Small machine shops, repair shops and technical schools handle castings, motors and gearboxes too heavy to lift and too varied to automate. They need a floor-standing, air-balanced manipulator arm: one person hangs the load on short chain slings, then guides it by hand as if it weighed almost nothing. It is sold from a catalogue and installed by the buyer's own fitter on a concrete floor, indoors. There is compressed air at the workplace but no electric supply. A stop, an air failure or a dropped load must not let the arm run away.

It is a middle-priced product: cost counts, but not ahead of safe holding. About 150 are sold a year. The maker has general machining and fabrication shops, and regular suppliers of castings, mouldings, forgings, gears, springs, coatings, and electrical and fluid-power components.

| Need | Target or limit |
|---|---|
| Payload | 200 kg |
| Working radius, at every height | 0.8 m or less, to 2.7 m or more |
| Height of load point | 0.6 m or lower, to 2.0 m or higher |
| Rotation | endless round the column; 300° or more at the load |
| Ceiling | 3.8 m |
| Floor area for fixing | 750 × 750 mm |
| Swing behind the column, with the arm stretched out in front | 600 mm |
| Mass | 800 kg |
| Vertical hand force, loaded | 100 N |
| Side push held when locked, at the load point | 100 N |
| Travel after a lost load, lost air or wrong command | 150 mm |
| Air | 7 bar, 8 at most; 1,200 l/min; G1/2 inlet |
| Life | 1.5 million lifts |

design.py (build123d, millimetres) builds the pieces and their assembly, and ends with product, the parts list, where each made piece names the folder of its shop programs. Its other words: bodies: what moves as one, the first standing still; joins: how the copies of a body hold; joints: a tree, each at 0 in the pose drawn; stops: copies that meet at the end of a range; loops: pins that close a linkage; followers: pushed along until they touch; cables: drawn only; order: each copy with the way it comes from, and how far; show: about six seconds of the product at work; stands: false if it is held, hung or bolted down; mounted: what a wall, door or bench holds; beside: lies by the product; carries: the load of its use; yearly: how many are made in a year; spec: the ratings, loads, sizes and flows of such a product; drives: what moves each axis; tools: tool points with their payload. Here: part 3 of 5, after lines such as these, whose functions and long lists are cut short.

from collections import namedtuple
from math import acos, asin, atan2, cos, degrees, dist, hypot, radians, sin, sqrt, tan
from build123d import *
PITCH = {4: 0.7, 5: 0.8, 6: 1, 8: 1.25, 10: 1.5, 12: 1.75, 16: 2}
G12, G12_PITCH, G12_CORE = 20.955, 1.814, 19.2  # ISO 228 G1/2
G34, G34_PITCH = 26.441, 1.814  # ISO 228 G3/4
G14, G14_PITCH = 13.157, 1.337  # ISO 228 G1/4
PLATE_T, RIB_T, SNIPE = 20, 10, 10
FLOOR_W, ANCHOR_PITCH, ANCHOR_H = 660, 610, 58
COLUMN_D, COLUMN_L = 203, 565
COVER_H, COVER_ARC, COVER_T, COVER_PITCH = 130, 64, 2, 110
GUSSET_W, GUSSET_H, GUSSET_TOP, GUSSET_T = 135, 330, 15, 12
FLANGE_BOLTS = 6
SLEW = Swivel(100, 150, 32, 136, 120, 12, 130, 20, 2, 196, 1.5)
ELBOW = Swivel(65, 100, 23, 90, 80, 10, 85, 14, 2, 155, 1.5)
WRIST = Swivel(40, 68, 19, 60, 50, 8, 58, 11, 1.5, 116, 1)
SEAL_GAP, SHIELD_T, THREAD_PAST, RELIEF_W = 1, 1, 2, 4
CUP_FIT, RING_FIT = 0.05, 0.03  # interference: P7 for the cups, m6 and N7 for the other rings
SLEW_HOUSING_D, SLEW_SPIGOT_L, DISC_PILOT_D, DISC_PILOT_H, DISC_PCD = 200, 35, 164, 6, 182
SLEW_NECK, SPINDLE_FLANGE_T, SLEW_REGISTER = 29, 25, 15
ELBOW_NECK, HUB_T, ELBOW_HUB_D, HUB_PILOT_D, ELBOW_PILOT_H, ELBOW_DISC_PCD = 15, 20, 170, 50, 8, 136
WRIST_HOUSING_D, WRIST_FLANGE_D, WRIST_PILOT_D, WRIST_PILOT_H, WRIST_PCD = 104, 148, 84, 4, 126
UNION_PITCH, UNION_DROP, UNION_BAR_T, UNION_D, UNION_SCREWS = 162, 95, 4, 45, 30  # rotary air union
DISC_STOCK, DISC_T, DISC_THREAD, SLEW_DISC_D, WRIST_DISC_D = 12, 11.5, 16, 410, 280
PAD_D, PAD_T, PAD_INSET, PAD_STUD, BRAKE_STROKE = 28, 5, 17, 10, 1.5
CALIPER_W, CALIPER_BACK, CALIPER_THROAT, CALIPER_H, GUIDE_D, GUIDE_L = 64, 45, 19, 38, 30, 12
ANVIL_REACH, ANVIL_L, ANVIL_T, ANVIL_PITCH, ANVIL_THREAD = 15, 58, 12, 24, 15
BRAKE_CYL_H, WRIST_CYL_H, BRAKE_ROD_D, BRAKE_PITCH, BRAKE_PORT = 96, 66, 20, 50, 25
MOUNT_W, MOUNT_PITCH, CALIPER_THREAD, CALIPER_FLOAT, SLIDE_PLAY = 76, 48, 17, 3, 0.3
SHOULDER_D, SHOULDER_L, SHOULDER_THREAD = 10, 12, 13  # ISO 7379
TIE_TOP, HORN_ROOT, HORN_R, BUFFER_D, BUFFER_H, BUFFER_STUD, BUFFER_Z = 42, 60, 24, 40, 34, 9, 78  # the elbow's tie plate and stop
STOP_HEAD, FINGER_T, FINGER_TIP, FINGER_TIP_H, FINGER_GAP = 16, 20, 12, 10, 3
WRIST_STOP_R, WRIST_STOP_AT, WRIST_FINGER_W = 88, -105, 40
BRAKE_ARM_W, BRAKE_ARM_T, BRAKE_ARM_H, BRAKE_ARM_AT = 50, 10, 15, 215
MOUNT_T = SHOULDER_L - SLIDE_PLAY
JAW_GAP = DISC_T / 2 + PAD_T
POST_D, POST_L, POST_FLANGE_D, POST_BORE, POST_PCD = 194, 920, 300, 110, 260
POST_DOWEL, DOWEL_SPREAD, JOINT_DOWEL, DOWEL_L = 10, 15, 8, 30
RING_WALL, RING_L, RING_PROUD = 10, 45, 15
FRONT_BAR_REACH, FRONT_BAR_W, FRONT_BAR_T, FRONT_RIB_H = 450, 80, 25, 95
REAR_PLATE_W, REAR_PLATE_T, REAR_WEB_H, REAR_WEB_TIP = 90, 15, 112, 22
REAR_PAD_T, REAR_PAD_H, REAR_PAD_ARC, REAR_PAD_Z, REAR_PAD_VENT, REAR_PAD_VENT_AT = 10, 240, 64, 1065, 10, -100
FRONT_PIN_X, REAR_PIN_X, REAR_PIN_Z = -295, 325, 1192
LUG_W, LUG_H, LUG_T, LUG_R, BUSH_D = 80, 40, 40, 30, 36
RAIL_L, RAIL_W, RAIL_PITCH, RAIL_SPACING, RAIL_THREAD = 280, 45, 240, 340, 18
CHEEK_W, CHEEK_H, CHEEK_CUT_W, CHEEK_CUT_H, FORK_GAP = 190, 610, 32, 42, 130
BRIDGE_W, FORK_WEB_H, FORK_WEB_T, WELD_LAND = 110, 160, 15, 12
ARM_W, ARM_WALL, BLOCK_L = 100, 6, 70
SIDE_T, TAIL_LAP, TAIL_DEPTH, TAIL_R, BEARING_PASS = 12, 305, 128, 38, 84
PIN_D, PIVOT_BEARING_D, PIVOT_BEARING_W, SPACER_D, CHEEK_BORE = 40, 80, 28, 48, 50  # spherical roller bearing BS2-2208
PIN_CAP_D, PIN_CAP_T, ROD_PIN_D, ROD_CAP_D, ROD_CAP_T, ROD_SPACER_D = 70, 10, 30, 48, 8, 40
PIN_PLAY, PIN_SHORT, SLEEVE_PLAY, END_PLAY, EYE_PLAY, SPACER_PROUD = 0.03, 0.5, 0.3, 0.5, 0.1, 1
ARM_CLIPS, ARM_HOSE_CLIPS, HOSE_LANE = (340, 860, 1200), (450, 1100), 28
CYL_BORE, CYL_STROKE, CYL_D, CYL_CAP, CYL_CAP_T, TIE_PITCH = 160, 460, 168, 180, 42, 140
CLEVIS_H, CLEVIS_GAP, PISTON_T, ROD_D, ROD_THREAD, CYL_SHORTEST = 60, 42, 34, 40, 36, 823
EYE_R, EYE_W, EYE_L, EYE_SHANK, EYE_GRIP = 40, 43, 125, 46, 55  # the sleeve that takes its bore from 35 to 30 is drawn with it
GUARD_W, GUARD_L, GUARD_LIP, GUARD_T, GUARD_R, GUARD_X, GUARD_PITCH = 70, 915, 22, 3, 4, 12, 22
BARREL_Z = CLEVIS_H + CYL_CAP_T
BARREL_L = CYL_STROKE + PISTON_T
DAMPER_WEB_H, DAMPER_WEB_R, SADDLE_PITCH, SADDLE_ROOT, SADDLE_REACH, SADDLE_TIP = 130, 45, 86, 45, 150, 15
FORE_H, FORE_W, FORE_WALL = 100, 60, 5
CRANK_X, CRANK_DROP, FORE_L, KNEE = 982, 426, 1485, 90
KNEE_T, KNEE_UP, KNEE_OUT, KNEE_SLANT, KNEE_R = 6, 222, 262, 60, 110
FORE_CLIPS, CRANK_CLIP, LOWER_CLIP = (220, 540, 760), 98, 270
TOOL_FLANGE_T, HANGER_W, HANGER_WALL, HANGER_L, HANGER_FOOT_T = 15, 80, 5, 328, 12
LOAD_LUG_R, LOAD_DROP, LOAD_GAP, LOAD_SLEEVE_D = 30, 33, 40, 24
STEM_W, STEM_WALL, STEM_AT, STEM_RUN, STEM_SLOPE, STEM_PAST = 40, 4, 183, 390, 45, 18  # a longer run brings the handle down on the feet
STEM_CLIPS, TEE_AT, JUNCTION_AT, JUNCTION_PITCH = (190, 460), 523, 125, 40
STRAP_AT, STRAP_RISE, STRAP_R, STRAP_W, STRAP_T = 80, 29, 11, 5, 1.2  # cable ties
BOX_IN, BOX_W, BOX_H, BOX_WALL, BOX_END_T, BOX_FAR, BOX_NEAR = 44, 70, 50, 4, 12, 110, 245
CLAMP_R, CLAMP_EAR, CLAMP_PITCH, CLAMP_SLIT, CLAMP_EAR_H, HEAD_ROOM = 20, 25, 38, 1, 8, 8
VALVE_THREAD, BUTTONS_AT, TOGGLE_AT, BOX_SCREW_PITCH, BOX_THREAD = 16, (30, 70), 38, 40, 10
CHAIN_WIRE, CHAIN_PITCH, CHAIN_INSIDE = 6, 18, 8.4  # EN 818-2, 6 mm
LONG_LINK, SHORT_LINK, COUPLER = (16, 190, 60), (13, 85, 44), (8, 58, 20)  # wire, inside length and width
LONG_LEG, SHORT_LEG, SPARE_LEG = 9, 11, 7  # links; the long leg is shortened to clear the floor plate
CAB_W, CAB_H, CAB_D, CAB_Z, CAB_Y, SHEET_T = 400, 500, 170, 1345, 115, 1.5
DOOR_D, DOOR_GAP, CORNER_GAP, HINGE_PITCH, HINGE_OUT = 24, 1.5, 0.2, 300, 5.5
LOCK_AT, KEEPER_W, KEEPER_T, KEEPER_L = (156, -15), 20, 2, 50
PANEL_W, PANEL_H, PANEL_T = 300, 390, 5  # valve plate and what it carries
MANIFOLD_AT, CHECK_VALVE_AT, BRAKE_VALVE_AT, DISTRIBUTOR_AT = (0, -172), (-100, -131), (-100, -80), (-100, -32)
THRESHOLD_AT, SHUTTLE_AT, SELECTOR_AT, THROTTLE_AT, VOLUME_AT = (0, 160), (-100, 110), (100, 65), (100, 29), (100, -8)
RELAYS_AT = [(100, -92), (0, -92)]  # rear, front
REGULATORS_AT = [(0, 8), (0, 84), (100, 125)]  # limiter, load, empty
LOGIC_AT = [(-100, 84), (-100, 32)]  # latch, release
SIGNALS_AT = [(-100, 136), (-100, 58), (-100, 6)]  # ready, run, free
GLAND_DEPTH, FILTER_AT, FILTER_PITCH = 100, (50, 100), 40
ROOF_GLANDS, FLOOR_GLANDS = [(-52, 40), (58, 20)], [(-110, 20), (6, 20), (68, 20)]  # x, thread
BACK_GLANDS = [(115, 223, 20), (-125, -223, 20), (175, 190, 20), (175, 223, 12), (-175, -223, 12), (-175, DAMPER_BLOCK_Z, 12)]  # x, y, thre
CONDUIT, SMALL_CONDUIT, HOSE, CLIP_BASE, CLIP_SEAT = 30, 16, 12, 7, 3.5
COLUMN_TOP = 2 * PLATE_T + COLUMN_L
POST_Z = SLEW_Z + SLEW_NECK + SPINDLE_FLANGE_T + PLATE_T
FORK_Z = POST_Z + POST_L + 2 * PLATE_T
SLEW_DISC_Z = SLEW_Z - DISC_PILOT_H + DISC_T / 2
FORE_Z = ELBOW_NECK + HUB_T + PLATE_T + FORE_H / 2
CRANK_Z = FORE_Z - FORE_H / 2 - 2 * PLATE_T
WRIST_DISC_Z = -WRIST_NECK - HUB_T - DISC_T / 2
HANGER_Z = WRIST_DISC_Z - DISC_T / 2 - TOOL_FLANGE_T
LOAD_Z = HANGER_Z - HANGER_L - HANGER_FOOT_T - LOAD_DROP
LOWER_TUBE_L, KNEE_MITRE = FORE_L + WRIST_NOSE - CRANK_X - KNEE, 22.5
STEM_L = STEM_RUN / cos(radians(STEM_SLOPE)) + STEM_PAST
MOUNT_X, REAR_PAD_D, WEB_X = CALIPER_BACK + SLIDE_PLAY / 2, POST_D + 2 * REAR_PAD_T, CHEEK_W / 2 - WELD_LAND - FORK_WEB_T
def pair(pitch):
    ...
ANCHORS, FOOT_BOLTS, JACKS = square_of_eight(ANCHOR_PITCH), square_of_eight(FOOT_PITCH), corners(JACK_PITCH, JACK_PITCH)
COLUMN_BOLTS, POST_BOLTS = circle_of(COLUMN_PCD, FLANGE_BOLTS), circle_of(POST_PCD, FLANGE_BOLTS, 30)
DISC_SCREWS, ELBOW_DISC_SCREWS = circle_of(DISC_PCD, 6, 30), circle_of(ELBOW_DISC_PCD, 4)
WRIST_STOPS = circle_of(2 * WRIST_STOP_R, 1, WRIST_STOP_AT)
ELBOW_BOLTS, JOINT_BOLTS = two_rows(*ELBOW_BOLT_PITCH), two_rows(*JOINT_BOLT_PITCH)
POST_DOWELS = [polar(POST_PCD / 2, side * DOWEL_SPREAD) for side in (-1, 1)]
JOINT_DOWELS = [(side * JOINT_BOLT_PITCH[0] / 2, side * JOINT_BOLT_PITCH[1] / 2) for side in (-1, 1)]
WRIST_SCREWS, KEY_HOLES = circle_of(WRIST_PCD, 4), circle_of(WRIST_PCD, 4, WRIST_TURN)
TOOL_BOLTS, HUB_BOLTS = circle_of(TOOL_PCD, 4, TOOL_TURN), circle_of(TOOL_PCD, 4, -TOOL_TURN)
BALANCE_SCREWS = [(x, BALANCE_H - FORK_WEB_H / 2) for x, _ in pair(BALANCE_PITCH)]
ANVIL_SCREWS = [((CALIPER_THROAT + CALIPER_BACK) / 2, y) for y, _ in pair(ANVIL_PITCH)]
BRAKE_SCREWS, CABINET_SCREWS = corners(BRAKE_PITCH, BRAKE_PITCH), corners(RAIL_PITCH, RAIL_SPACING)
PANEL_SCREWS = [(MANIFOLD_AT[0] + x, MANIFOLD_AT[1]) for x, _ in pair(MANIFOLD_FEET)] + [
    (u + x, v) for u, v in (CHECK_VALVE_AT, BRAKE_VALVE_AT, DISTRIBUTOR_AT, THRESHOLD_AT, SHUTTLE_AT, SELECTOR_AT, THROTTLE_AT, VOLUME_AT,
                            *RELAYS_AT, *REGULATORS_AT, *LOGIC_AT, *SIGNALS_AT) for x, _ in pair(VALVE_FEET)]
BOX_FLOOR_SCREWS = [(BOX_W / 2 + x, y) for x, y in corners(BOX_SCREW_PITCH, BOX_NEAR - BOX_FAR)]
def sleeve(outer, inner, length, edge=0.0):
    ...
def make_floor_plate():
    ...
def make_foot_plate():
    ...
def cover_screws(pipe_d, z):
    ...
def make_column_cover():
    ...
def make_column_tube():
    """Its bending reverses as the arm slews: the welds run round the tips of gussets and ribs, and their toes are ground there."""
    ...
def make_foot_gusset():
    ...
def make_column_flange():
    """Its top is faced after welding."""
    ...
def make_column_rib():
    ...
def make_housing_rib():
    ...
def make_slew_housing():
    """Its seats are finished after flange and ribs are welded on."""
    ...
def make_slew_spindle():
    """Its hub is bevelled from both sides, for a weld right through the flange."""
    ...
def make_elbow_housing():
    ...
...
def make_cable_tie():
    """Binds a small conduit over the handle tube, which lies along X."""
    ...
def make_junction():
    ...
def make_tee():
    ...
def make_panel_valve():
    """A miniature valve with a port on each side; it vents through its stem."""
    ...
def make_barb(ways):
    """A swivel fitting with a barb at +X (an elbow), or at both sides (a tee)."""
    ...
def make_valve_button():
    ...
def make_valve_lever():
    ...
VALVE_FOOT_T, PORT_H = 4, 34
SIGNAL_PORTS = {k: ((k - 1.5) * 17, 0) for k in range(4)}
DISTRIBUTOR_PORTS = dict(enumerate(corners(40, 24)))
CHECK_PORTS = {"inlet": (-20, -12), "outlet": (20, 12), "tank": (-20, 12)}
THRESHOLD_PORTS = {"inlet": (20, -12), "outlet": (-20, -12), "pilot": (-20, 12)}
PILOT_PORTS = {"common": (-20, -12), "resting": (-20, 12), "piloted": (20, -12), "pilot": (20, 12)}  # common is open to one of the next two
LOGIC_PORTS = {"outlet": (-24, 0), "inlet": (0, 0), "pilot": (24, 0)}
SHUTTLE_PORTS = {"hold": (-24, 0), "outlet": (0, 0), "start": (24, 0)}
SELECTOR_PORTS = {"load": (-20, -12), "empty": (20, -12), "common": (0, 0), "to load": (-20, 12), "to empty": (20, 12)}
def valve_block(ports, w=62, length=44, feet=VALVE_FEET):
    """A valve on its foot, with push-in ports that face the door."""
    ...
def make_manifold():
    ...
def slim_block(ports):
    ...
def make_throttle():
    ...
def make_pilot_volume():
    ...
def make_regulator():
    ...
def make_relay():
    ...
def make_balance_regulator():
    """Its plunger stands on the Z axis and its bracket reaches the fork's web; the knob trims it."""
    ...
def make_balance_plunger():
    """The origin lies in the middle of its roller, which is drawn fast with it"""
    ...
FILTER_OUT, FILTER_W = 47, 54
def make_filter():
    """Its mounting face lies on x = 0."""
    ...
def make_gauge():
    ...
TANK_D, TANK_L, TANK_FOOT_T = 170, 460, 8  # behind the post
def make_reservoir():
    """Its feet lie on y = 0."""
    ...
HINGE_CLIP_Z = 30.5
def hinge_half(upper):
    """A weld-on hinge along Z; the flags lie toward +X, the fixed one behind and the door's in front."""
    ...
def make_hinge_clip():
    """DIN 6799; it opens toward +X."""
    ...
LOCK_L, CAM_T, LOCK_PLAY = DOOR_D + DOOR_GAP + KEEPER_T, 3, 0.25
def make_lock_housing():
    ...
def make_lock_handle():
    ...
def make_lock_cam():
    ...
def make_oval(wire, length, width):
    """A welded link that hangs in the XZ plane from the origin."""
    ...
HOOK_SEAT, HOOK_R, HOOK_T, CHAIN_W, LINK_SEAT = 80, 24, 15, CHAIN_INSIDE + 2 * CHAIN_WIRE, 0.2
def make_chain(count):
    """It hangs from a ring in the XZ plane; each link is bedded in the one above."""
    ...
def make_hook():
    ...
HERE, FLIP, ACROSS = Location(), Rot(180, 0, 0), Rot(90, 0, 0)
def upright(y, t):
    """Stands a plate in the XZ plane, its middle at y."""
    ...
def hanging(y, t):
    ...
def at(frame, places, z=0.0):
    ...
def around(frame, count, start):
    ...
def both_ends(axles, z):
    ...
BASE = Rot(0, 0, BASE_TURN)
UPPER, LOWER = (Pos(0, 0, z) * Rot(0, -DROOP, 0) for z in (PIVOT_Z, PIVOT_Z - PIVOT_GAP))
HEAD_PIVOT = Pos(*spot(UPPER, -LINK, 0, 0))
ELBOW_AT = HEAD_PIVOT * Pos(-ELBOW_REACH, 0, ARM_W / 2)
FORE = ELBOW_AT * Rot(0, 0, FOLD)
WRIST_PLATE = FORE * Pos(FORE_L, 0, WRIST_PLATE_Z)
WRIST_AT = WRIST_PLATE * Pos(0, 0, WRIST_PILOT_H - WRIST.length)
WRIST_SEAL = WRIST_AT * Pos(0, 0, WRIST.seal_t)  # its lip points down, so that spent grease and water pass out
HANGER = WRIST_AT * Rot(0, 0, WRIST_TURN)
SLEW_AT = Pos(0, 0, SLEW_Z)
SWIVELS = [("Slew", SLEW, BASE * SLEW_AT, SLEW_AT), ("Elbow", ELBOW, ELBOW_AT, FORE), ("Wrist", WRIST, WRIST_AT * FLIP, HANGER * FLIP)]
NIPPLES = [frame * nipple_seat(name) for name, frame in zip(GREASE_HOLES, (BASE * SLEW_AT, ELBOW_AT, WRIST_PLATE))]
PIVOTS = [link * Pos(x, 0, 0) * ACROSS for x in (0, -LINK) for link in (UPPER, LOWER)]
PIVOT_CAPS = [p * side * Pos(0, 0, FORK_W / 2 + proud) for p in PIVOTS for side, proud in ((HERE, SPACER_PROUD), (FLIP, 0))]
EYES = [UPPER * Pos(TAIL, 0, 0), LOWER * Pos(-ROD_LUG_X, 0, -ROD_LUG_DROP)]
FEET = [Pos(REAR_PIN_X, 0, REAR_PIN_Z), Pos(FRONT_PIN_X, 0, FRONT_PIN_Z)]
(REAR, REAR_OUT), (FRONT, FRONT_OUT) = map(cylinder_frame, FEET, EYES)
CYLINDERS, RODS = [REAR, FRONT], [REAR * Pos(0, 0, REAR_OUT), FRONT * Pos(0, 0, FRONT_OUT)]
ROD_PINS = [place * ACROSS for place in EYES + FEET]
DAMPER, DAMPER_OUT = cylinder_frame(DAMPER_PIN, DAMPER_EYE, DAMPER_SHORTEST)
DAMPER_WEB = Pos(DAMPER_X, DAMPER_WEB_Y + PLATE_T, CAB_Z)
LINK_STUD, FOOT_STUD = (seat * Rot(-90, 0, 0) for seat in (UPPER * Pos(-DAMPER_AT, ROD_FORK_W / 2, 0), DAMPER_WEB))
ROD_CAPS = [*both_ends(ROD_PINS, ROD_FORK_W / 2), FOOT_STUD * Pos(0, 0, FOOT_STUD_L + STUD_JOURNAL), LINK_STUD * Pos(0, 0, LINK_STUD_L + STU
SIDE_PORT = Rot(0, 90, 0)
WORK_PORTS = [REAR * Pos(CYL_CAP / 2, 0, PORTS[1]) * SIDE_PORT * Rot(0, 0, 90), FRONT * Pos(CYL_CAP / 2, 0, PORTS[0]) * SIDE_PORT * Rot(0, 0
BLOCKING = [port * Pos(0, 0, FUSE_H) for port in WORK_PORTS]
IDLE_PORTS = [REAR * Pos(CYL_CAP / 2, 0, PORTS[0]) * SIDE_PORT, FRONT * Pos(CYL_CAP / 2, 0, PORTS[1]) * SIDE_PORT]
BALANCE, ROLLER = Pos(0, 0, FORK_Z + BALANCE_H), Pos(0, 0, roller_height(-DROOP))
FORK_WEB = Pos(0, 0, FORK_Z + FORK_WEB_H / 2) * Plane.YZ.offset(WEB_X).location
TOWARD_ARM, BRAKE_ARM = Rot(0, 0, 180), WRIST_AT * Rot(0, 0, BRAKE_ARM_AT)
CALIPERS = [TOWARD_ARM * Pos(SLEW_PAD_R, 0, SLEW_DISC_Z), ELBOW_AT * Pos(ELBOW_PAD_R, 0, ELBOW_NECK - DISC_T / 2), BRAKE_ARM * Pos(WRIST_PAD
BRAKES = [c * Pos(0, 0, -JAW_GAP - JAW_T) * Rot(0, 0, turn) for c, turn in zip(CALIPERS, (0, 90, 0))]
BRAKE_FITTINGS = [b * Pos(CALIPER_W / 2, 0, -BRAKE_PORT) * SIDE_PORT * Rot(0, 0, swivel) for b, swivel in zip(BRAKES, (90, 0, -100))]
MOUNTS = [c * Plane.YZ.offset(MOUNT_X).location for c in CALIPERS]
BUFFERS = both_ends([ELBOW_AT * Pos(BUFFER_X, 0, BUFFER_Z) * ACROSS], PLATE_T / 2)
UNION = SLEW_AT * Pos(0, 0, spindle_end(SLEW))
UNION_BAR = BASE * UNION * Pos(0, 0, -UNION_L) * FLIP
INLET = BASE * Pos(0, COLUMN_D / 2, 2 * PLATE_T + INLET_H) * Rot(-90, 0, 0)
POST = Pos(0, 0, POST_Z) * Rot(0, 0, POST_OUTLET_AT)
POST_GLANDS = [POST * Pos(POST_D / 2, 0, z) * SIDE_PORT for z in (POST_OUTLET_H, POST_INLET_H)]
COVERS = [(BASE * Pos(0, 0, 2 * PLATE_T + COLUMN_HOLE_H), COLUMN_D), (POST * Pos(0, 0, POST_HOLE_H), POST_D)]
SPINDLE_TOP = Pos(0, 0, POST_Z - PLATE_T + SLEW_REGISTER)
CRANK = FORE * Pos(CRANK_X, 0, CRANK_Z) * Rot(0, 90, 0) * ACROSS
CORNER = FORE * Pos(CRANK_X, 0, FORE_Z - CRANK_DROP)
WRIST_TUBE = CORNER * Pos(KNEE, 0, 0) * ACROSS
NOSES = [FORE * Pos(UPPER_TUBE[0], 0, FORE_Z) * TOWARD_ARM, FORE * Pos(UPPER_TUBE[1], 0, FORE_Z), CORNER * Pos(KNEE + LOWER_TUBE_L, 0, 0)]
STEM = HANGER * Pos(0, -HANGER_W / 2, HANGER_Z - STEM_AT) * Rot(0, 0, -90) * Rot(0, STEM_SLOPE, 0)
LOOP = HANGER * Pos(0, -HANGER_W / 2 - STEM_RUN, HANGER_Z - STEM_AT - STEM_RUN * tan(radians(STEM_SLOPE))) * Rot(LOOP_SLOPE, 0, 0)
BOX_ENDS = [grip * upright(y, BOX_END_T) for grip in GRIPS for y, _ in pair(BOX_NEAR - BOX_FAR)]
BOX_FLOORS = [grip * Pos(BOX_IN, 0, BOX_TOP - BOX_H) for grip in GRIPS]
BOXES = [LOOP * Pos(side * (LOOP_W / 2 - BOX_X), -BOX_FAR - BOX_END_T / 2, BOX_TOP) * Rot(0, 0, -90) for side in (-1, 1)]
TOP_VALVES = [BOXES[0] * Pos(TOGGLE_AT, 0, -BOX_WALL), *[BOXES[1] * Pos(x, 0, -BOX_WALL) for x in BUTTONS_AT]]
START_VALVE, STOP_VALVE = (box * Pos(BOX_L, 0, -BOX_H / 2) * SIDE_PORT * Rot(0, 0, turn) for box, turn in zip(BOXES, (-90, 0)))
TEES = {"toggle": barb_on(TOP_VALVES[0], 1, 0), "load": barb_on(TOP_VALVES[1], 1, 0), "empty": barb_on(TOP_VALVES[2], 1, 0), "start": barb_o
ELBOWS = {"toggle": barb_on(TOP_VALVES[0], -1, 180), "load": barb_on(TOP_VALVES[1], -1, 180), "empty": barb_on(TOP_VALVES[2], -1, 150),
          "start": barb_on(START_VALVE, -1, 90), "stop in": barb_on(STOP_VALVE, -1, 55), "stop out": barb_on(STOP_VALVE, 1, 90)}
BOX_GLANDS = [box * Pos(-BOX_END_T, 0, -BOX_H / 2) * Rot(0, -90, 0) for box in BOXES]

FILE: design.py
JUNCTION_ON = HANGER * Pos(0, -HANGER_W / 2, HANGER_Z - JUNCTION_AT) * ACROSS
TEE_ON = STEM * Pos(TEE_AT, 0, STEM_W / 2)
LOAD = HANGER * Pos(0, 0, LOAD_Z)
BIG_CLIPS = [*[UPPER * Pos(-x, 0, ARM_W / 2) * TOWARD_ARM for x in ARM_CLIPS], *[FORE * Pos(x, 0, FORE_Z + FORE_H / 2) for x in FORE_CLIPS],
             CRANK * Pos(CRANK_CLIP, 0, -FORE_W / 2) * FLIP, WRIST_TUBE * Pos(LOWER_CLIP, 0, -FORE_W / 2) * FLIP]
HOSE_CLIPS = [UPPER * Pos(-x, HOSE_LANE, ARM_W / 2) * TOWARD_ARM for x in ARM_HOSE_CLIPS]
SMALL_CLIPS = [STEM * Pos(x, 0, STEM_W / 2) for x in STEM_CLIPS]

CABINET = Pos(0, -CAB_Y, CAB_Z) * ACROSS
PANEL = CABINET * Pos(0, 0, SHEET_T + PANEL_T)
DOOR = CABINET * Pos(0, 0, CAB_D + DOOR_GAP + DOOR_D)
LOCK = DOOR * Pos(*LOCK_AT, 0)
HINGES = [Pos(-CAB_W / 2 - HINGE_OUT, -CAB_Y - CAB_D - DOOR_GAP / 2, CAB_Z + z) for z, _ in pair(HINGE_PITCH)]
ROOF = [CABINET * Pos(x, CAB_H / 2, GLAND_DEPTH) * Rot(-90, 0, 0) for x, _ in ROOF_GLANDS]
FLOOR = [CABINET * Pos(x, -CAB_H / 2, GLAND_DEPTH) * ACROSS for x, _ in FLOOR_GLANDS]
REAR_WALL = [CABINET * Pos(x, y, 0) * FLIP for x, y, _ in BACK_GLANDS]
INSIDE = Pos(0, 0, -SHEET_T) * FLIP
FILTER = Pos(CAB_W / 2, -CAB_Y - FILTER_AT[1], CAB_Z + FILTER_AT[0])
TANK = Pos(0, CAB_Y, CAB_Z)

SHORT_SWING, SPARE_AT = 11, (100, -392, CHAIN_W / 2)
LONG_TOP = LOAD * Pos(LOAD_GAP / 4, 0, LOAD_SLEEVE_D / 2)
SHORT_TOP = LOAD * Pos(-LOAD_GAP / 4 - 2, 0, 0) * Rot(SHORT_SWING, 0, 0) * Pos(0, 0, LOAD_SLEEVE_D / 2)
COUPLERS = [LONG_TOP * Pos(0, 0, -LONG_LINK[1]), SHORT_TOP * Pos(0, 0, -SHORT_LINK[1])]
LONG_CHAIN = COUPLERS[0] * Pos(0, 0, -COUPLER[1])
SHORT_CHAIN = COUPLERS[1] * Pos(0, 0, -COUPLER[1] - COUPLER[0] / 2) * Rot(-SHORT_SWING, 0, 0) * Pos(0, 0, COUPLER[0] / 2)
SPARE_CHAIN = Pos(*SPARE_AT) * Rot(0, -90, 0) * Rot(0, 0, 90) * Pos(0, 0, SPARE_LEG * CHAIN_PITCH)
HOOKS = [top * Pos(0, 0, LINK_SEAT - count * CHAIN_PITCH) for top, count in ((LONG_CHAIN, LONG_LEG), (SHORT_CHAIN, SHORT_LEG), (SPARE_CHAIN, SPARE_LEG))]

if __name__ == "__main__":
    screw = {name: make_screw(name) for name in SCREWS}
    nut, washer = make_nut(16, 24, 14.8), sleeve(30, 17, 3)
    anchor, gusset, column_flange, column_rib, housing_rib = make_anchor(), make_foot_gusset(), make_column_flange(), make_column_rib(), make_housing_rib()
    post_flange, post_rib, rail, lug, fork_cheek = make_post_flange(), make_post_rib(), make_rail(), make_cylinder_lug(), make_fork_cheek()
    end_block, saddle, lug_plate, elbow_cheek = make_end_block(), make_damper_saddle(), make_lug_plate(), make_elbow_cheek()
    pivot_pin, pivot_cap, cylinder_pin, cylinder_pin_cap = make_pivot_pin(), make_pivot_cap(), make_cylinder_pin(), make_cylinder_pin_cap()
    outer_spacer, inner_spacer, eye_spacer, bush = make_outer_spacer(), make_inner_spacer(), make_eye_spacer(), sleeve(BUSH_D + CUP_FIT, ROD_PIN_D + 0.04, LUG_T)
    pivot_bush, post_dowel, joint_dowel, buffer = make_pivot_bush(), make_dowel(POST_DOWEL), make_dowel(JOINT_DOWEL), make_buffer()
    inner_ring, outer_ring = make_pivot_ring(True), make_pivot_ring(False)
    cone, cup = ({s: make(s) for s in (SLEW, ELBOW, WRIST)} for make in (make_cone, make_cup))
    cylinder_foot, cylinder_head, piston_rod, rod_eye = make_cylinder_foot(), make_cylinder_head(), make_piston_rod(), make_rod_eye()
    barrel, lock_ring = sleeve(CYL_D, CYL_BORE, BARREL_L), sleeve(50, ROD_THREAD, LOCK_RING_T)

    tie_rod, tie_nut, cushion_screw = make_tie_rod(), make_nut(TIE_D, 24, TIE_NUT_H), make_cushion_screw()
    caliper, anvil, brake_cylinder, brake_piston, pad = make_caliper(), make_anvil(), make_brake_cylinder(BRAKE_CYL_H), make_brake_piston(BRAKE_CYL_H), make_brake_pad()
    guide_bush, shoulder_screw, brake_fitting = sleeve(GUIDE_D + CUP_FIT, BRAKE_ROD_D + 0.06, GUIDE_L), make_shoulder_screw(), make_brake_fitting()
    nose_cap, knee_plate, load_lug, box_end, clamp_cap, box_floor = make_nose_cap(), make_knee_plate(), make_load_lug(), make_box_end(), make_clamp_cap(), make_box_floor()
    panel_valve, button, panel_nut = make_panel_valve(), make_valve_button(), make_nut(VALVE_THREAD, 24, 8)
    gland, gland_nut = {t: make_gland(t) for t in GLAND_BORE}, {t: make_nut(t, t + 5, 5) for t in GLAND_BORE}
    big_clip, small_clip, hose_clip, cable_tie, conduit_fitting = make_clip(CONDUIT), make_clip(SMALL_CONDUIT), make_clip(HOSE), make_cable_tie(), make_conduit_fitting()
    relay, air_fuse = make_relay(), make_air_fuse()
    regulator, logic_valve, signal_distributor = make_regulator(), slim_block(LOGIC_PORTS), slim_block(SIGNAL_PORTS)
    coupler, hook, hinge_clip, nipple, barb_elbow, barb_tee = make_oval(*COUPLER), make_hook(), make_hinge_clip(), make_grease_nipple(), make_barb([1]), make_barb([-1, 1])
    union_post, blocking_valve, silencer, hinge_pin, hinge_socket = make_union_post(), make_blocking_valve(), make_silencer(), hinge_half(False), hinge_half(True)

    def seats(s, frame):
        return [frame * Pos(0, 0, -s.seal_t - SEAL_GAP) * FLIP, frame * Pos(0, 0, -s.length)]

    assembly = Compound(children=[
        BASE * make_floor_plate(),  # Floor plate-1
        *[p * anchor for p in at(BASE, ANCHORS, ANCHOR_H)],  # Anchor
        *[p * washer for p in at(BASE, ANCHORS, PLATE_T)],  # Anchor washer
        *[p * nut for p in at(BASE, ANCHORS, PLATE_T + 3)],  # Anchor nut
        BASE * Pos(0, 0, PLATE_T) * make_foot_plate(),  # Foot plate-1
        *[p * washer for p in at(BASE, FOOT_BOLTS, 2 * PLATE_T)],  # Foot washer
        *[p * screw["Foot screw"] for p in at(BASE, FOOT_BOLTS, 2 * PLATE_T + 3)],  # Foot screw
        *[p * screw["Jacking screw"] for p in at(BASE, JACKS, PLATE_T + SCREWS["Jacking screw"].length)],  # Jacking screw
        BASE * Pos(0, 0, 2 * PLATE_T) * make_column_tube(),  # Column tube-1
        *[p * Pos(COLUMN_D / 2, 0, 2 * PLATE_T) * upright(0, GUSSET_T) * gusset for p in around(BASE, 4, 45)],  # Foot gusset
        *[BASE * p * column_flange for p in (Pos(0, 0, COLUMN_TOP), Pos(0, 0, COLUMN_TOP + 2 * PLATE_T) * FLIP)],  # Column flange
        *[p * Pos(COLUMN_D / 2, 0, COLUMN_TOP) * hanging(0, RIB_T) * column_rib for p in around(BASE, FLANGE_BOLTS, 30)],  # Column rib
        INLET * make_air_inlet(),  # Air inlet-1
        COVERS[0][0] * make_column_cover(),  # Column cover-1
        BASE * SLEW_AT * make_slew_housing(),  # Slew housing-1
        *[p * Pos(SLEW_HOUSING_D / 2, 0, COLUMN_TOP + 2 * PLATE_T) * upright(0, RIB_T) * housing_rib for p in around(BASE, FLANGE_BOLTS, 30)],  # Housing rib
        *[p * screw["Column bolt"] for p in at(BASE, COLUMN_BOLTS, COLUMN_TOP + 2 * PLATE_T)],  # Column bolt
        *[p * FLIP * nut for p in at(BASE, COLUMN_BOLTS, COLUMN_TOP) + at(HERE, POST_BOLTS, FORK_Z - 2 * PLATE_T)],  # Flange nut
        BASE * Pos(0, 0, SLEW_DISC_Z - DISC_T / 2) * make_slew_disc(),  # Slew disc-1
        *[p * screw["Slew disc screw"] for p in at(BASE, DISC_SCREWS, SLEW_DISC_Z + DISC_T / 2)],  # Slew disc screw
        *[p * cup[SLEW] for p in seats(SLEW, SLEW_AT)],  # Slew bearing cup
        *[p * cone[SLEW] for p in seats(SLEW, SLEW_AT)],  # Slew bearing cone
        SLEW_AT * make_seal(SLEW),  # Slew seal-1
        SLEW_AT * make_slew_spindle(),  # Slew spindle-1
        SLEW_AT * Pos(0, 0, -SLEW.length - SHIELD_T) * make_shield(SLEW),  # Slew shield-1
        SLEW_AT * Pos(0, 0, -SLEW.length - SHIELD_T) * make_locknut(SLEW),  # Slew locknut-1
        SLEW_AT * Pos(0, 0, SLEW_NECK) * make_spindle_flange(),  # Spindle flange-1
        UNION * make_union_rotor(),  # Union rotor-1
        BASE * UNION * make_union_stator(),  # Union stator-1
        UNION_BAR * make_union_bar(),  # Union bar-1
        *[p * union_post for p in at(UNION_BAR, pair(UNION_PITCH), -UNION_DROP)],  # Union post
        *[p * screw["Union post screw"] for p in at(UNION_BAR, pair(UNION_PITCH), UNION_BAR_T)],  # Union post screw
        *[p * screw["Screw M5"] for p in at(UNION_BAR, pair(UNION_SCREWS), UNION_BAR_T)],  # Screw M5
        SPINDLE_TOP * make_hose_fitting(),  # Hose fitting-1

        *[p * post_flange for p in (Pos(0, 0, POST_Z) * FLIP, Pos(0, 0, POST_Z + POST_L), Pos(0, 0, FORK_Z) * FLIP)],  # Post flange
        *[p * post_dowel for p in at(HERE, POST_DOWELS, FORK_Z - PLATE_T - DOWEL_L / 2)],  # Post dowel
        POST * make_post_tube(),  # Post tube-1
        *[p * Pos(POST_D / 2, 0, POST_Z + POST_L) * hanging(0, RIB_T) * post_rib for p in around(HERE, FLANGE_BOLTS, 0)],  # Post rib
        Pos(0, 0, FORK_Z - PLATE_T + RING_PROUD - RING_L) * make_centring_ring(),  # Centring ring-1
        *[p * screw["Spindle bolt"] for p in at(HERE, POST_BOLTS, POST_Z)],  # Spindle bolt
        *[p * screw["Flange bolt"] for p in at(HERE, POST_BOLTS, FORK_Z)],  # Flange bolt
        COVERS[1][0] * make_post_cover(),  # Post cover-1
        *[frame * Pos(*p) * Rot(-90, 0, 0) * screw["Cover screw"] for frame, d in COVERS for p in cover_screws(d + 2 * COVER_T, 0)],  # Cover screw
        TOWARD_ARM * Pos(0, 0, POST_Z) * make_front_bar(),  # Front bar-1
        TOWARD_ARM * Pos(POST_D / 2, 0, POST_Z + FRONT_BAR_T) * upright(0, PLATE_T) * make_front_rib(),  # Front rib-1
        Pos(0, 0, REAR_PAD_Z) * Rot(0, 0, -90) * make_rear_pad(),  # Rear pad-1
        Pos(0, 0, REAR_PIN_Z - LUG_H - REAR_PLATE_T) * make_rear_plate(),  # Rear plate-1
        Pos(REAR_PAD_D / 2, 0, REAR_PIN_Z - LUG_H - REAR_PLATE_T) * hanging(0, PLATE_T) * make_rear_web(),  # Rear web-1
        *[p * upright(0, LUG_T) * lug for p in FEET],  # Cylinder lug
        *[p * upright(0, LUG_T) * bush for p in FEET],  # Lug bush
        *[p * Pos(0, 0, CAB_Z + z - PLATE_T / 2) * rail for p in (TOWARD_ARM, HERE) for z, _ in pair(RAIL_SPACING)],  # Rail
        MOUNTS[0] * make_slew_brake_mount(),  # Slew brake mount-1
        *[Pos(0, 0, FORK_Z) * upright(y, PLATE_T) * fork_cheek for y, _ in pair(FORK_GAP + PLATE_T)],  # Fork cheek
        Pos(0, 0, FORK_Z + CHEEK_H - WELD_LAND - PLATE_T) * make_fork_bridge(),  # Fork bridge-1
        FORK_WEB * make_fork_web(),  # Fork web-1
        BALANCE * make_balance_regulator(),  # Balance regulator-1
        ROLLER * make_balance_plunger(),  # Balance plunger-1
        *[p * screw["Regulator screw"] for p in at(FORK_WEB, BALANCE_SCREWS, FORK_WEB_T)],  # Regulator screw

        UPPER * make_upper_link_tube(),  # Upper link tube-1
        LOWER * make_lower_link_tube(),  # Lower link tube-1
        *[p * Rot(0, 0, turn) * Pos(0, 0, -ARM_W / 2) * end_block for p, turn in zip(PIVOTS, (0, 0, 180, 180))],  # End block
        LOWER * upright(0, PLATE_T) * make_balance_cam(),  # Balance cam-1
        UPPER * upright(-(ARM_W + SIDE_T) / 2, SIDE_T) * make_tail_plate(),  # Tail plate-1
        UPPER * upright((ARM_W + SIDE_T) / 2, SIDE_T) * make_long_tail_plate(),  # Long tail plate-1
        LINK_STUD * make_link_stud(),  # Link stud-1
        *[EYES[1] * upright(y, SIDE_T) * lug_plate for y, _ in pair(ARM_W + SIDE_T)],  # Lug plate
        *[p * outer_ring for p in both_ends(PIVOTS, ARM_W / 2 - PIVOT_BEARING_W)],  # Pivot bearing outer ring
        *[p * inner_ring for p in both_ends(PIVOTS, ARM_W / 2 - PIVOT_BEARING_W)],  # Pivot bearing inner ring
        *[p * Pos(0, 0, PIVOT_BEARING_W - ARM_W / 2) * inner_spacer for p in PIVOTS],  # Inner spacer
        *[p * Pos(0, 0, ARM_W / 2) * outer_spacer for p in PIVOTS],  # Outer spacer
        *[p * FLIP * Pos(0, 0, ARM_W / 2) * pivot_bush for p in PIVOTS],  # Pivot bush
        *[p * pivot_pin for p in PIVOTS],  # Pivot pin
        *[p * pivot_cap for p in PIVOT_CAPS],  # Pivot cap
        *[p * Pos(0, 0, PIN_CAP_T) * screw["Pivot screw"] for p in PIVOT_CAPS],  # Pivot screw

        *[p * cylinder_foot for p in CYLINDERS],  # Cylinder foot
        *[p * Pos(0, 0, BARREL_Z) * barrel for p in CYLINDERS],  # Cylinder barrel
        *[p * cylinder_head for p in CYLINDERS],  # Cylinder head
        *[p * tie_rod for c in CYLINDERS for p in at(c, TIE_RODS)],  # Cylinder tie rod
        *[p * tie_nut for c in CYLINDERS for p in at(c, TIE_RODS, CYL_TOP)],  # Cylinder tie nut
        *[c * Pos(0, -CYL_CAP / 2, z) * ACROSS * cushion_screw for c in CYLINDERS for z in PORTS],  # Cushion screw
        *[p * piston_rod for p in RODS],  # Piston rod
        *[p * Pos(0, 0, CYL_SHORTEST) * rod_eye for p in RODS],  # Rod eye
        *[p * Pos(0, 0, CYL_SHORTEST - EYE_L - LOCK_RING_T) * lock_ring for p in RODS],  # Rod lock ring
        *[p * air_fuse for p in WORK_PORTS],  # Air fuse
        *[p * blocking_valve for p in BLOCKING],  # Blocking valve
        *[p * silencer for p in IDLE_PORTS],  # Silencer
        *[p * cylinder_pin for p in ROD_PINS],  # Cylinder pin
        *[p * cylinder_pin_cap for p in ROD_CAPS],  # Cylinder pin cap
        *[p * Pos(0, 0, ROD_CAP_T) * screw["Cylinder pin screw"] for p in ROD_CAPS],  # Cylinder pin screw
        *[p * eye_spacer for p in both_ends(ROD_PINS[:2], EYE_W / 2 + EYE_PLAY)],  # Eye spacer
        REAR * Pos(GUARD_X, CYL_CAP / 2, CYL_TOP - CYL_CAP_T + GUARD_L) * Rot(-90, 0, 0) * make_rod_guard(),  # Rod guard-1
        *[REAR * Pos(*p) * Rot(-90, 0, 0) * Pos(0, 0, GUARD_T) * screw["Guard screw"] for p in GUARD_TAPS],  # Guard screw
        *[Pos(0, 0, CAB_Z + z - PLATE_T / 2) * saddle for z, _ in pair(SADDLE_PITCH)],  # Damper saddle
        DAMPER_WEB * ACROSS * make_damper_web(),  # Damper web-1
        FOOT_STUD * make_foot_stud(),  # Foot stud-1
        DAMPER * make_damper_barrel(),  # Damper barrel-1
        DAMPER * Pos(0, 0, DAMPER_OUT) * make_damper_rod(),  # Damper rod-1

        *[HEAD_PIVOT * upright(y, PLATE_T) * elbow_cheek for y, _ in pair(FORK_GAP + PLATE_T)],  # Elbow cheek
        ELBOW_AT * make_elbow_housing(),  # Elbow housing-1
        MOUNTS[1] * make_elbow_tie(),  # Elbow tie-1
        ELBOW_AT * upright(0, PLATE_T) * make_elbow_horn(),  # Elbow horn-1
        *[p * buffer for p in BUFFERS],  # Elbow buffer
        *[p * cup[ELBOW] for p in seats(ELBOW, ELBOW_AT)],  # Elbow bearing cup
        *[p * cone[ELBOW] for p in seats(ELBOW, ELBOW_AT)],  # Elbow bearing cone
        ELBOW_AT * make_seal(ELBOW),  # Elbow seal-1
        FORE * make_elbow_spindle(),  # Elbow spindle-1
        FORE * Pos(0, 0, -ELBOW.length - SHIELD_T) * make_shield(ELBOW),  # Elbow shield-1
        FORE * Pos(0, 0, -ELBOW.length - SHIELD_T) * make_locknut(ELBOW),  # Elbow locknut-1
        FORE * Pos(0, 0, ELBOW_NECK - DISC_T) * make_elbow_disc(),  # Elbow disc-1
        *[p * FLIP * screw["Disc screw"] for p in at(FORE, ELBOW_DISC_SCREWS, ELBOW_NECK - DISC_T)],  # Disc screw

        FORE * Pos(0, 0, ELBOW_NECK + HUB_T) * make_elbow_plate(),  # Elbow plate-1
        FORE * Pos(0, 0, FORE_Z) * ACROSS * make_forearm_tube(),  # Forearm tube-1
        *[p * ACROSS * nose_cap for p in NOSES],  # Nose cap
        FORE * Pos(CRANK_X, 0, CRANK_Z + PLATE_T) * make_forearm_flange(),  # Forearm flange-1
        FORE * Pos(CRANK_X, 0, CRANK_Z) * make_crank_flange(),  # Crank flange-1
        *[p * joint_dowel for p in at(FORE * Pos(CRANK_X, 0, 0), JOINT_DOWELS, CRANK_Z + PLATE_T - DOWEL_L / 2)],  # Joint dowel
        CRANK * make_crank_tube(),  # Crank tube-1
        CORNER * Pos(0, 0, KNEE) * Rot(0, 2 * KNEE_MITRE, 0) * ACROSS * make_knee_tube(),  # Knee tube-1
        WRIST_TUBE * make_wrist_tube(),  # Wrist tube-1
        *[CORNER * upright(y, KNEE_T) * knee_plate for y, _ in pair(FORE_W + KNEE_T)],  # Knee plate
        WRIST_PLATE * make_wrist_plate(),  # Wrist plate-1
        *[p * screw["Screw M10"] for p in at(FORE, ELBOW_BOLTS, FORE_Z - FORE_H / 2)],  # Screw M10
        *[p * FLIP * screw["Screw M10"] for p in at(FORE * Pos(CRANK_X, 0, 0), JOINT_BOLTS, CRANK_Z)],  # Screw M10

        WRIST_AT * FLIP * make_wrist_housing(),  # Wrist housing-1
        *[p * FLIP * screw["Wrist screw"] for p in at(WRIST_AT, WRIST_SCREWS, WRIST.length - WRIST_PILOT_H - PLATE_T)],  # Wrist screw
        BRAKE_ARM * Pos(0, 0, BRAKE_ARM_H) * make_wrist_brake_arm(),  # Wrist brake arm-1
        MOUNTS[2] * make_wrist_brake_mount(),  # Wrist brake mount-1
        BRAKE_ARM * Pos(WRIST_STOP_R - FINGER_T / 2, 0, BRAKE_ARM_H) * Plane.YZ.location * make_wrist_finger(),  # Wrist finger-1
        *[p * cup[WRIST] for p in seats(WRIST, WRIST_AT * FLIP)],  # Wrist bearing cup
        *[p * cone[WRIST] for p in seats(WRIST, WRIST_AT * FLIP)],  # Wrist bearing cone
        WRIST_SEAL * make_seal(WRIST),  # Wrist seal-1
        HANGER * FLIP * make_wrist_spindle(),  # Wrist spindle-1
        HANGER * FLIP * Pos(0, 0, -WRIST.length) * make_locknut(WRIST),  # Wrist locknut-1
        *[p * nipple for p in NIPPLES],  # Grease nipple
        HANGER * Pos(0, 0, WRIST_DISC_Z - DISC_T / 2) * make_wrist_disc(),  # Wrist disc-1

        *[p * caliper for p in CALIPERS],  # Caliper
        *[p * Pos(0, 0, JAW_GAP) * anvil for p in CALIPERS],  # Anvil
        *[p * guide_bush for p in BRAKES],  # Guide bush
        *[p * brake_cylinder for p in BRAKES[:2]],  # Brake cylinder
        *[p * brake_piston for p in BRAKES[:2]],  # Brake piston
        BRAKES[2] * make_brake_cylinder(WRIST_CYL_H),  # Wrist brake cylinder-1
        BRAKES[2] * make_brake_piston(WRIST_CYL_H),  # Wrist brake piston-1
        *[p * brake_fitting for p in BRAKE_FITTINGS],  # Brake fitting
        *[p * Pos(0, 0, JAW_GAP) * FLIP * pad for p in CALIPERS],  # Brake pad
        *[p * Pos(0, 0, -JAW_GAP - BRAKE_STROKE) * pad for p in CALIPERS],  # Brake pad
        *[p * FLIP * screw["Brake screw"] for b in BRAKES[:2] for p in at(b, BRAKE_SCREWS, -BRAKE_CYL_H)],  # Brake screw
        *[p * FLIP * screw["Wrist brake screw"] for p in at(BRAKES[2], BRAKE_SCREWS, -WRIST_CYL_H)],  # Wrist brake screw
        *[p * shoulder_screw for m in MOUNTS for p in at(m, pair(MOUNT_PITCH), MOUNT_T + SLIDE_PLAY / 2)],  # Shoulder screw
        *[p * screw["Caliper screw"] for c in CALIPERS for p in at(c, ANVIL_SCREWS, JAW_GAP + ANVIL_T)],  # Caliper screw
        HANGER * Pos(*WRIST_STOPS[0], WRIST_DISC_Z + DISC_T / 2) * screw["Stop screw"],  # Stop screw-1

        HANGER * Pos(0, 0, HANGER_Z) * make_tool_flange(),  # Tool flange-1
        *[p * FLIP * screw["Tool screw"] for p in at(HANGER, TOOL_BOLTS, HANGER_Z)],  # Tool screw
        HANGER * Pos(0, 0, HANGER_Z) * ACROSS * Rot(0, 0, -90) * make_hanger_tube(),  # Hanger tube-1
        LOAD * Pos(0, 0, LOAD_DROP) * make_hanger_foot(),  # Hanger foot-1
        *[LOAD * Plane.YZ.offset(x - PLATE_T / 2).location * load_lug for x, _ in pair(LOAD_GAP + PLATE_T)],  # Load lug
        LOAD * SIDE_PORT * Pos(0, 0, (END_PLAY - LOAD_GAP) / 2) * make_load_sleeve(),  # Load sleeve-1
        LOAD * Rot(0, -90, 0) * Pos(0, 0, LOAD_GAP / 2 + PLATE_T) * screw["Load bolt"],  # Load bolt-1
        LOAD * SIDE_PORT * Pos(0, 0, LOAD_GAP / 2 + PLATE_T) * make_nut(16, 24, 14.8, 4.8),  # Load nut-1
        LONG_TOP * Rot(0, 0, 90) * make_oval(*LONG_LINK),  # Long master link-1
        SHORT_TOP * Rot(0, 0, 90) * make_oval(*SHORT_LINK),  # Short master link-1
        *[p * coupler for p in COUPLERS],  # Coupling link
        LONG_CHAIN * make_chain(LONG_LEG),  # Long sling chain-1
        SHORT_CHAIN * make_chain(SHORT_LEG),  # Short sling chain-1
        SPARE_CHAIN * make_chain(SPARE_LEG),  # Spare chain-1
        *[p * hook for p in HOOKS],  # Hook
        STEM * ACROSS * make_handle_stem(),  # Handle stem-1
        STEM * Plane.YZ.offset(STEM_L).location * make_stem_cap(),  # Stem cap-1
        LOOP * make_handle_loop(),  # Handle loop-1
        *[p * box_end for p in BOX_ENDS],  # Box end
        *[p * clamp_cap for p in BOX_ENDS],  # Clamp cap
        *[p * Pos(x, CLAMP_EAR_H, BOX_END_T / 2) * Rot(-90, 0, 0) * screw["Clamp screw"] for p in BOX_ENDS for x, _ in pair(CLAMP_PITCH)],  # Clamp screw
        BOXES[0] * FLIP * make_brake_box(),  # Brake box-1
        BOXES[1] * FLIP * make_load_box(),  # Load box-1
        *[p * box_floor for p in BOX_FLOORS],  # Box floor

        *[p * FLIP * screw["Screw M4"] for f in BOX_FLOORS for p in at(f, BOX_FLOOR_SCREWS, -SHEET_T)],  # Screw M4
        TOP_VALVES[0] * panel_valve,  # Toggle valve-1
        TOP_VALVES[0] * make_valve_lever(),  # Toggle lever-1
        *[p * panel_valve for p in TOP_VALVES[1:]],  # Button valve
        *[p * button for p in TOP_VALVES[1:]],  # Button
        START_VALVE * panel_valve,  # Button valve-3
        START_VALVE * button,  # Button-3
        STOP_VALVE * panel_valve,  # Stop valve-1
        STOP_VALVE * button,  # Stop button-1
        *[p * barb_tee for p in TEES.values()],  # Barb tee
        *[p * barb_elbow for p in ELBOWS.values()],  # Barb elbow
        *[p * Pos(0, 0, BOX_WALL) * panel_nut for p in TOP_VALVES],  # Panel nut
        *[p * conduit_fitting for p in BOX_GLANDS],  # Conduit fitting
        JUNCTION_ON * make_junction(),  # Conduit junction-1
        *[p * screw["Screw M5"] for p in at(JUNCTION_ON, pair(JUNCTION_PITCH), 7)],  # Screw M5
        TEE_ON * make_tee(),  # Conduit tee-1
        *[p * big_clip for p in BIG_CLIPS],  # Conduit clip
        *[p * small_clip for p in SMALL_CLIPS],  # Small conduit clip
        *[p * hose_clip for p in HOSE_CLIPS],  # Hose clip
        *[p * cable_tie for p in at(LOOP, pair(2 * STRAP_AT))],  # Cable tie
        *[p * Pos(0, 0, CLIP_SEAT) * screw["Clip screw"] for p in (*BIG_CLIPS, *HOSE_CLIPS, *SMALL_CLIPS, TEE_ON)],  # Clip screw

        CABINET * make_cabinet(),  # Cabinet-1
        CABINET * Pos(CAB_W / 2 - SHEET_T, LOCK_AT[1] + KEEPER_L / 2, CAB_D) * ACROSS * Rot(0, 0, 180) * make_keeper(),  # Keeper-1
        *[p * hinge_pin for p in HINGES],  # Hinge pin half
        *[p * hinge_socket for p in HINGES],  # Hinge socket half
        *[p * Pos(0, 0, HINGE_CLIP_Z) * hinge_clip for p in HINGES],  # Hinge clip
        DOOR * Rot(0, 180, 0) * make_door(),  # Door-1
        LOCK * make_lock_housing(),  # Lock housing-1
        LOCK * make_lock_handle(),  # Lock handle-1
        LOCK * INSIDE * gland_nut[20],  # Lock nut-1
        LOCK * Pos(0, 0, -LOCK_L) * make_lock_cam(),  # Lock cam-1
        LOCK * Pos(0, 0, -LOCK_L - CAM_T) * FLIP * sleeve(9, 4.3, 0.8),  # Lock washer-1
        LOCK * Pos(0, 0, -LOCK_L - CAM_T - 0.8) * FLIP * screw["Screw M4"],  # Screw M4
        CABINET * Pos(0, 0, SHEET_T) * make_valve_plate(),  # Valve plate-1
        *[p * screw["Screw M8"] for p in at(PANEL, CABINET_SCREWS)],  # Screw M8
        PANEL * Pos(*MANIFOLD_AT, 0) * make_manifold(),  # Manifold-1
        PANEL * Pos(*CHECK_VALVE_AT, 0) * valve_block(CHECK_PORTS),  # Check valve-1
        PANEL * Pos(*THRESHOLD_AT, 0) * valve_block(THRESHOLD_PORTS),  # Threshold valve-1
        PANEL * Pos(*REGULATORS_AT[0], 0) * regulator,  # Load limiter-1
        PANEL * Pos(*REGULATORS_AT[1], 0) * regulator,  # Load regulator-1
        PANEL * Pos(*REGULATORS_AT[2], 0) * regulator,  # Empty regulator-1
        PANEL * Pos(*SELECTOR_AT, 0) * valve_block(SELECTOR_PORTS),  # Selector valve-1
        PANEL * Pos(*THROTTLE_AT, 0) * make_throttle(),  # Ramp throttle-1
        PANEL * Pos(*VOLUME_AT, 0) * make_pilot_volume(),  # Pilot volume-1
        *[p * relay for p in at(PANEL, RELAYS_AT)],  # Relay valve
        PANEL * Pos(*BRAKE_VALVE_AT, 0) * valve_block(PILOT_PORTS),  # Pilot valve-1
        PANEL * Pos(*DISTRIBUTOR_AT, 0) * valve_block(DISTRIBUTOR_PORTS),  # Distributor-1
        *[p * logic_valve for p in at(PANEL, LOGIC_AT)],  # Logic valve
        PANEL * Pos(*SHUTTLE_AT, 0) * slim_block(SHUTTLE_PORTS),  # Shuttle valve-1
        *[p * signal_distributor for p in at(PANEL, SIGNALS_AT)],  # Signal distributor
        *[p * screw["Screw M4"] for p in at(PANEL, PANEL_SCREWS, VALVE_FOOT_T)],  # Screw M4
        ROOF[0] * gland[40],  # Gland M40-1
        ROOF[0] * INSIDE * gland_nut[40],  # Gland nut M40-1
        *[p * gland[20] for p in (ROOF[1], *FLOOR, *REAR_WALL[:3], *POST_GLANDS)],  # Gland M20
        *[p * INSIDE * gland_nut[20] for p in (ROOF[1], *FLOOR, *REAR_WALL[:3])],  # Gland nut M20
        *[p * gland[12] for p in REAR_WALL[3:]],  # Gland M12
        *[p * INSIDE * gland_nut[12] for p in REAR_WALL[3:]],  # Gland nut M12
        FILTER * make_filter(),  # Filter regulator-1
        FILTER * Pos(FILTER_OUT + FILTER_W / 2, 0, 0) * SIDE_PORT * make_gauge(),  # Gauge-1
        *[FILTER * Pos(-SHEET_T, y, 0) * Rot(0, -90, 0) * screw["Filter screw"] for y, _ in pair(FILTER_PITCH)],  # Filter screw
        TANK * make_reservoir(),  # Reservoir-1
        *[TANK * Pos(x, TANK_FOOT_T, z) * Rot(-90, 0, 0) * screw["Screw M8"] for x, z in CABINET_SCREWS],  # Screw M8
    ])


# ================================================================ the product
def each(name, *numbers):
    """Copies by name: each("Rib", 6) gives the first six, each("Rib", 3, 6) the third to the sixth."""
    first, last = numbers if len(numbers) == 2 else (1, *numbers)
    return [f"{name}-{k}" for k in range(first, last + 1)]


def one(*names):
    return [f"{name}-1" for name in names]


YELLOW, GREY, BLACK, RED = "#e8d22c paint", "#c8c8c4 paint", "blackened steel", "#b8402c paint"
S235, S355, C45, CRMO = "mild steel S235", "structural steel S355", "steel C45", "alloy steel 42CrMo4"
MADE = [
    (S235, YELLOW, ["Floor plate", "Foot plate", "Foot gusset", "Rail", "Stem cap", "Handle loop", "Handle stem", "Nose cap", "Column cover", "Post cover"]),
    (S355, YELLOW, ["Column tube", "Column flange", "Column rib", "Slew housing", "Housing rib", "Post flange", "Post tube", "Post rib", "Centring ring",
                    "Front bar", "Front rib", "Rear pad", "Rear plate", "Rear web", "Cylinder lug", "Slew brake mount", "Fork cheek", "Fork bridge",
                    "Fork web", "Upper link tube", "Lower link tube", "End block", "Balance cam", "Tail plate", "Lug plate", "Elbow cheek", "Elbow housing", "Elbow tie",
                    "Elbow horn", "Elbow plate", "Forearm tube", "Forearm flange", "Crank flange", "Crank tube", "Knee tube", "Wrist tube", "Knee plate", "Wrist plate",
                    "Wrist housing", "Wrist brake arm", "Wrist brake mount", "Wrist finger", "Tool flange", "Hanger tube", "Hanger foot", "Load lug",
                    "Long tail plate", "Link stud", "Foot stud", "Damper saddle", "Damper web"]),
    (S355, "#1c1d1f paint", ["Slew spindle", "Spindle flange"]),
    (CRMO, BLACK, ["Elbow spindle", "Wrist spindle"]),
    (CRMO, "steel", ["Pivot pin", "Cylinder pin"]),
    (C45, "#55585a steel", ["Slew disc", "Elbow disc", "Wrist disc"]),
    (C45, BLACK, ["Pivot cap", "Cylinder pin cap", "Pivot bush", "Outer spacer", "Inner spacer", "Eye spacer", "Load sleeve"]),
    (S235, "zinc steel", ["Union bar", "Union post", "Valve plate", "Anvil"]),
    ("steel DC01", GREY, ["Cabinet", "Door"]),
    (S235, GREY, ["Keeper"]),
    ("aluminium 6061-T6", "aluminium", ["Caliper", "Box end", "Clamp cap"]),
    ("aluminium 6063-T6", "aluminium", ["Brake box", "Load box"]),
    ("aluminium 5052-H32", "aluminium", ["Box floor"]),
    ("aluminium 5052-H32", "#d6d5d2 paint", ["Rod guard"]),
]
pieces = {name: {"folder": name.lower().replace(" ", "_"), "material": material, "finish": finish} for material, finish, names in MADE for name in names}


def thread(male, d, pitch, start, end):
    start, end = (p if isinstance(p, tuple) else (0, 0, p) for p in (start, end))
    return {"male": male, "d": d, "pitch": pitch, "from": list(start), "to": list(end)}


def buy(name, what, finish, material, grams, *threads):
    pieces[name] = {"bought": what, "finish": finish, "material": material, "grams": grams, **({"threads": list(threads)} if threads else {})}


pieces.update({name: {"bought": f"{s.standard} M{s.d}x{s.length}", "finish": BLACK} for name, s in SCREWS.items()})
pieces.update({
    "Anchor": {"bought": f"ROD M16x{ANCHOR_H}", "finish": "zinc steel"},
    "Anchor washer": {"bought": "ISO7089 M16", "finish": "zinc steel"}, "Anchor nut": {"bought": "ISO4032 M16", "finish": "zinc steel"},
    "Foot washer": {"bought": "ISO7089 M16", "finish": BLACK}, "Flange nut": {"bought": "ISO4032 M16", "finish": BLACK},
    "Load nut": {"bought": "ISO7040 M16", "finish": BLACK}, "Panel nut": {"bought": "ISO4035 M16x1.5", "finish": "zinc steel"},
    "Lock washer": {"bought": "ISO7089 M4", "finish": "zinc steel"}, "Hinge clip": {"bought": "DIN6799 4", "finish": BLACK},
    "Post dowel": {"bought": f"ISO2338 {POST_DOWEL}x{DOWEL_L}", "finish": "steel"}, "Joint dowel": {"bought": f"ISO2338 {JOINT_DOWEL}x{DOWEL_L}", "finish": "steel"},
})
buy("Shoulder screw", "shoulder screw ISO 7379 10x12, M8", BLACK, "steel", 22, thread(True, 8, PITCH[8], -SHOULDER_L, -SHOULDER_L - SHOULDER_THREAD))
for (name, s, _, _), number, grams, nut_name, nut_grams in zip(SWIVELS, (32020, 32013, 32008), (1900, 620, 270), ("KMK 20", "KMK 13", "KMK 8"), (800, 240, 100)):
    what = f"tapered roller bearing {number} {s.bore}x{s.outer}x{s.width}"
    buy(f"{name} bearing cone", what, "steel", "bearing steel 100Cr6", 0.65 * grams)
    buy(f"{name} bearing cup", what, "steel", "bearing steel 100Cr6", 0.35 * grams)
    buy(f"{name} seal", f"rotary shaft lip seal {s.seal}x{s.outer}x{s.seal_t}", "black rubber", "rubber NBR", s.seal * 0.7)
    if s is not WRIST:
        buy(f"{name} shield", f"steel sealing ring {number} XAV, sealing on the outer ring", "zinc steel", "steel", s.outer**2 / 300)
    buy(f"{name} locknut", f"bearing locknut {nut_name} M{s.bore}x{s.pitch} with locking insert", BLACK, "steel", nut_grams, thread(False, s.bore, s.pitch, 0, -s.nut_t))
for name, grams in (("inner", 190), ("outer", 380)):
    buy(f"Pivot bearing {name} ring", "sealed spherical roller bearing BS2-2208-2RS 40x80x28", "steel", "bearing steel 100Cr6", grams)
buy("Grease nipple", "grease nipple DIN 71412 A M6", "zinc steel", "steel", 3, thread(True, 6, PITCH[6], 0, -NIPPLE_STUD))
buy("Lug bush", "sintered bronze bush 30x36x40", "bronze", "sintered bronze", 85)
buy("Guide bush", "sintered bronze bush 20x30x12", "bronze", "sintered bronze", 32)
buy("Elbow buffer", "polyurethane buffer 40x34 on M8 stud, 70 Shore A", "black rubber", "TPU", 60, thread(True, 8, PITCH[8], 0, -BUFFER_STUD))

AIR_CYLINDER = "low-friction short-build tie-rod air cylinder 160 bore x 460 stroke, 823 between pins, cushioned, with clevis foot 124 wide, 10 bar"
foot_port, head_port = (thread(False, G34, G34_PITCH, (CYL_CAP / 2, 0, z), (CYL_CAP / 2 - PORT_DEPTH, 0, z)) for z in PORTS)
foot_cushion, head_cushion = (thread(False, CUSHION_D, 1, (0, -CYL_CAP / 2, z), (0, CUSHION_L + 2 - CYL_CAP / 2, z)) for z in PORTS)
buy("Cylinder foot", AIR_CYLINDER, "#1c1d1f paint", "aluminium", 5200, foot_port, foot_cushion,
    *[thread(False, TIE_D, 2, (x, y, BARREL_Z), (x, y, BARREL_Z - TIE_DEPTH - 3)) for x, y in TIE_RODS])
buy("Cylinder head", AIR_CYLINDER, "#1c1d1f paint", "aluminium", 3600, head_port, head_cushion, *[thread(False, 8, PITCH[8], p, (p[0], p[1] - 16, p[2])) for p in GUARD_TAPS])
buy("Cylinder barrel", AIR_CYLINDER, "#c9c9c6 aluminium", "aluminium", 2750)
buy("Cylinder tie rod", AIR_CYLINDER, "zinc steel", "steel", 900,
    thread(True, TIE_D, 2, BARREL_Z - TIE_DEPTH, BARREL_Z + 5), thread(True, TIE_D, 2, CYL_TOP - 10, CYL_TOP + TIE_NUT_H))
buy("Cylinder tie nut", AIR_CYLINDER, BLACK, "steel", 32, thread(False, TIE_D, 2, 0, TIE_NUT_H))
buy("Cushion screw", AIR_CYLINDER, "zinc steel", "steel", 10, thread(True, CUSHION_D, 1, 0, -CUSHION_L))
buy("Piston rod", AIR_CYLINDER, "chrome", "steel", 7800, thread(True, ROD_THREAD, 2, ROD_END - EYE_GRIP - LOCK_RING_T - 5, ROD_END))
buy("Rod eye", "rod eye M36x2 with spherical bearing, sleeved to 30", "zinc steel", "steel", 1600, thread(False, ROD_THREAD, 2, -EYE_L, EYE_GRIP + 6 - EYE_L))
buy("Rod lock ring", "round locknut M36x2", BLACK, "steel", 90, thread(False, ROD_THREAD, 2, 0, LOCK_RING_T))
LOCKING_DAMPER = ("low-friction hydraulic locking damper 50 bore x 360 stroke, 740 between spherical eyes, locks both ways over 95 mm/s and without pilot air, "
                  "relief at 25 kN, 6 mm push-in pilot")
buy("Damper barrel", LOCKING_DAMPER, "zinc steel", "steel", 6800)
buy("Damper rod", LOCKING_DAMPER, "chrome", "steel", 3300)
buy("Air fuse", "two-way hose-burst valve G3/4 x G1/2, shuts at 1000 l/min", "nickel", "brass", 70, thread(True, G34, G34_PITCH, 0, -12), thread(False, G12, G12_PITCH, FUSE_H, FUSE_H - 12))
buy("Blocking valve", "pilot-operated blocking valve G1/2 with bleed button, 12 mm push-in, 6 mm pilot", "black plastic", "brass", 160, thread(True, G12, G12_PITCH, 0, -10))
buy("Silencer", "flat sintered silencer G3/4", "#3a3a38 steel", "brass", 45, thread(True, G34, G34_PITCH, 0, -12))

for name, stages in (("Brake", 3), ("Wrist brake", 2)):
    what = f"{stages}-stage compact air cylinder, 50 bore x 5 stroke, spring return"
    buy(f"{name} cylinder", what, "aluminium", "aluminium", 240 * stages, thread(False, G14, G14_PITCH, (CALIPER_W / 2, 0, -BRAKE_PORT), (BRAKE_PITCH / 2, 0, -BRAKE_PORT)))
    buy(f"{name} piston", what, "chrome", "steel", 110 * stages, thread(False, 10, PITCH[10], PISTON_TIP, PISTON_TIP - PAD_STUD - 3))
buy("Brake fitting", "swivel push-in elbow G1/4, 12 mm", "black plastic", "brass", 35, thread(True, G14, G14_PITCH, 0, -6))
buy("Brake pad", "sintered friction pad 28 mm on M10 stud", "#3b3632 steel", "steel", 28, thread(True, 10, PITCH[10], 0, -PAD_STUD))

buy("Union rotor", "rotary air union G1/2", "steel", "steel", 150, thread(True, G12, G12_PITCH, 0, 12))
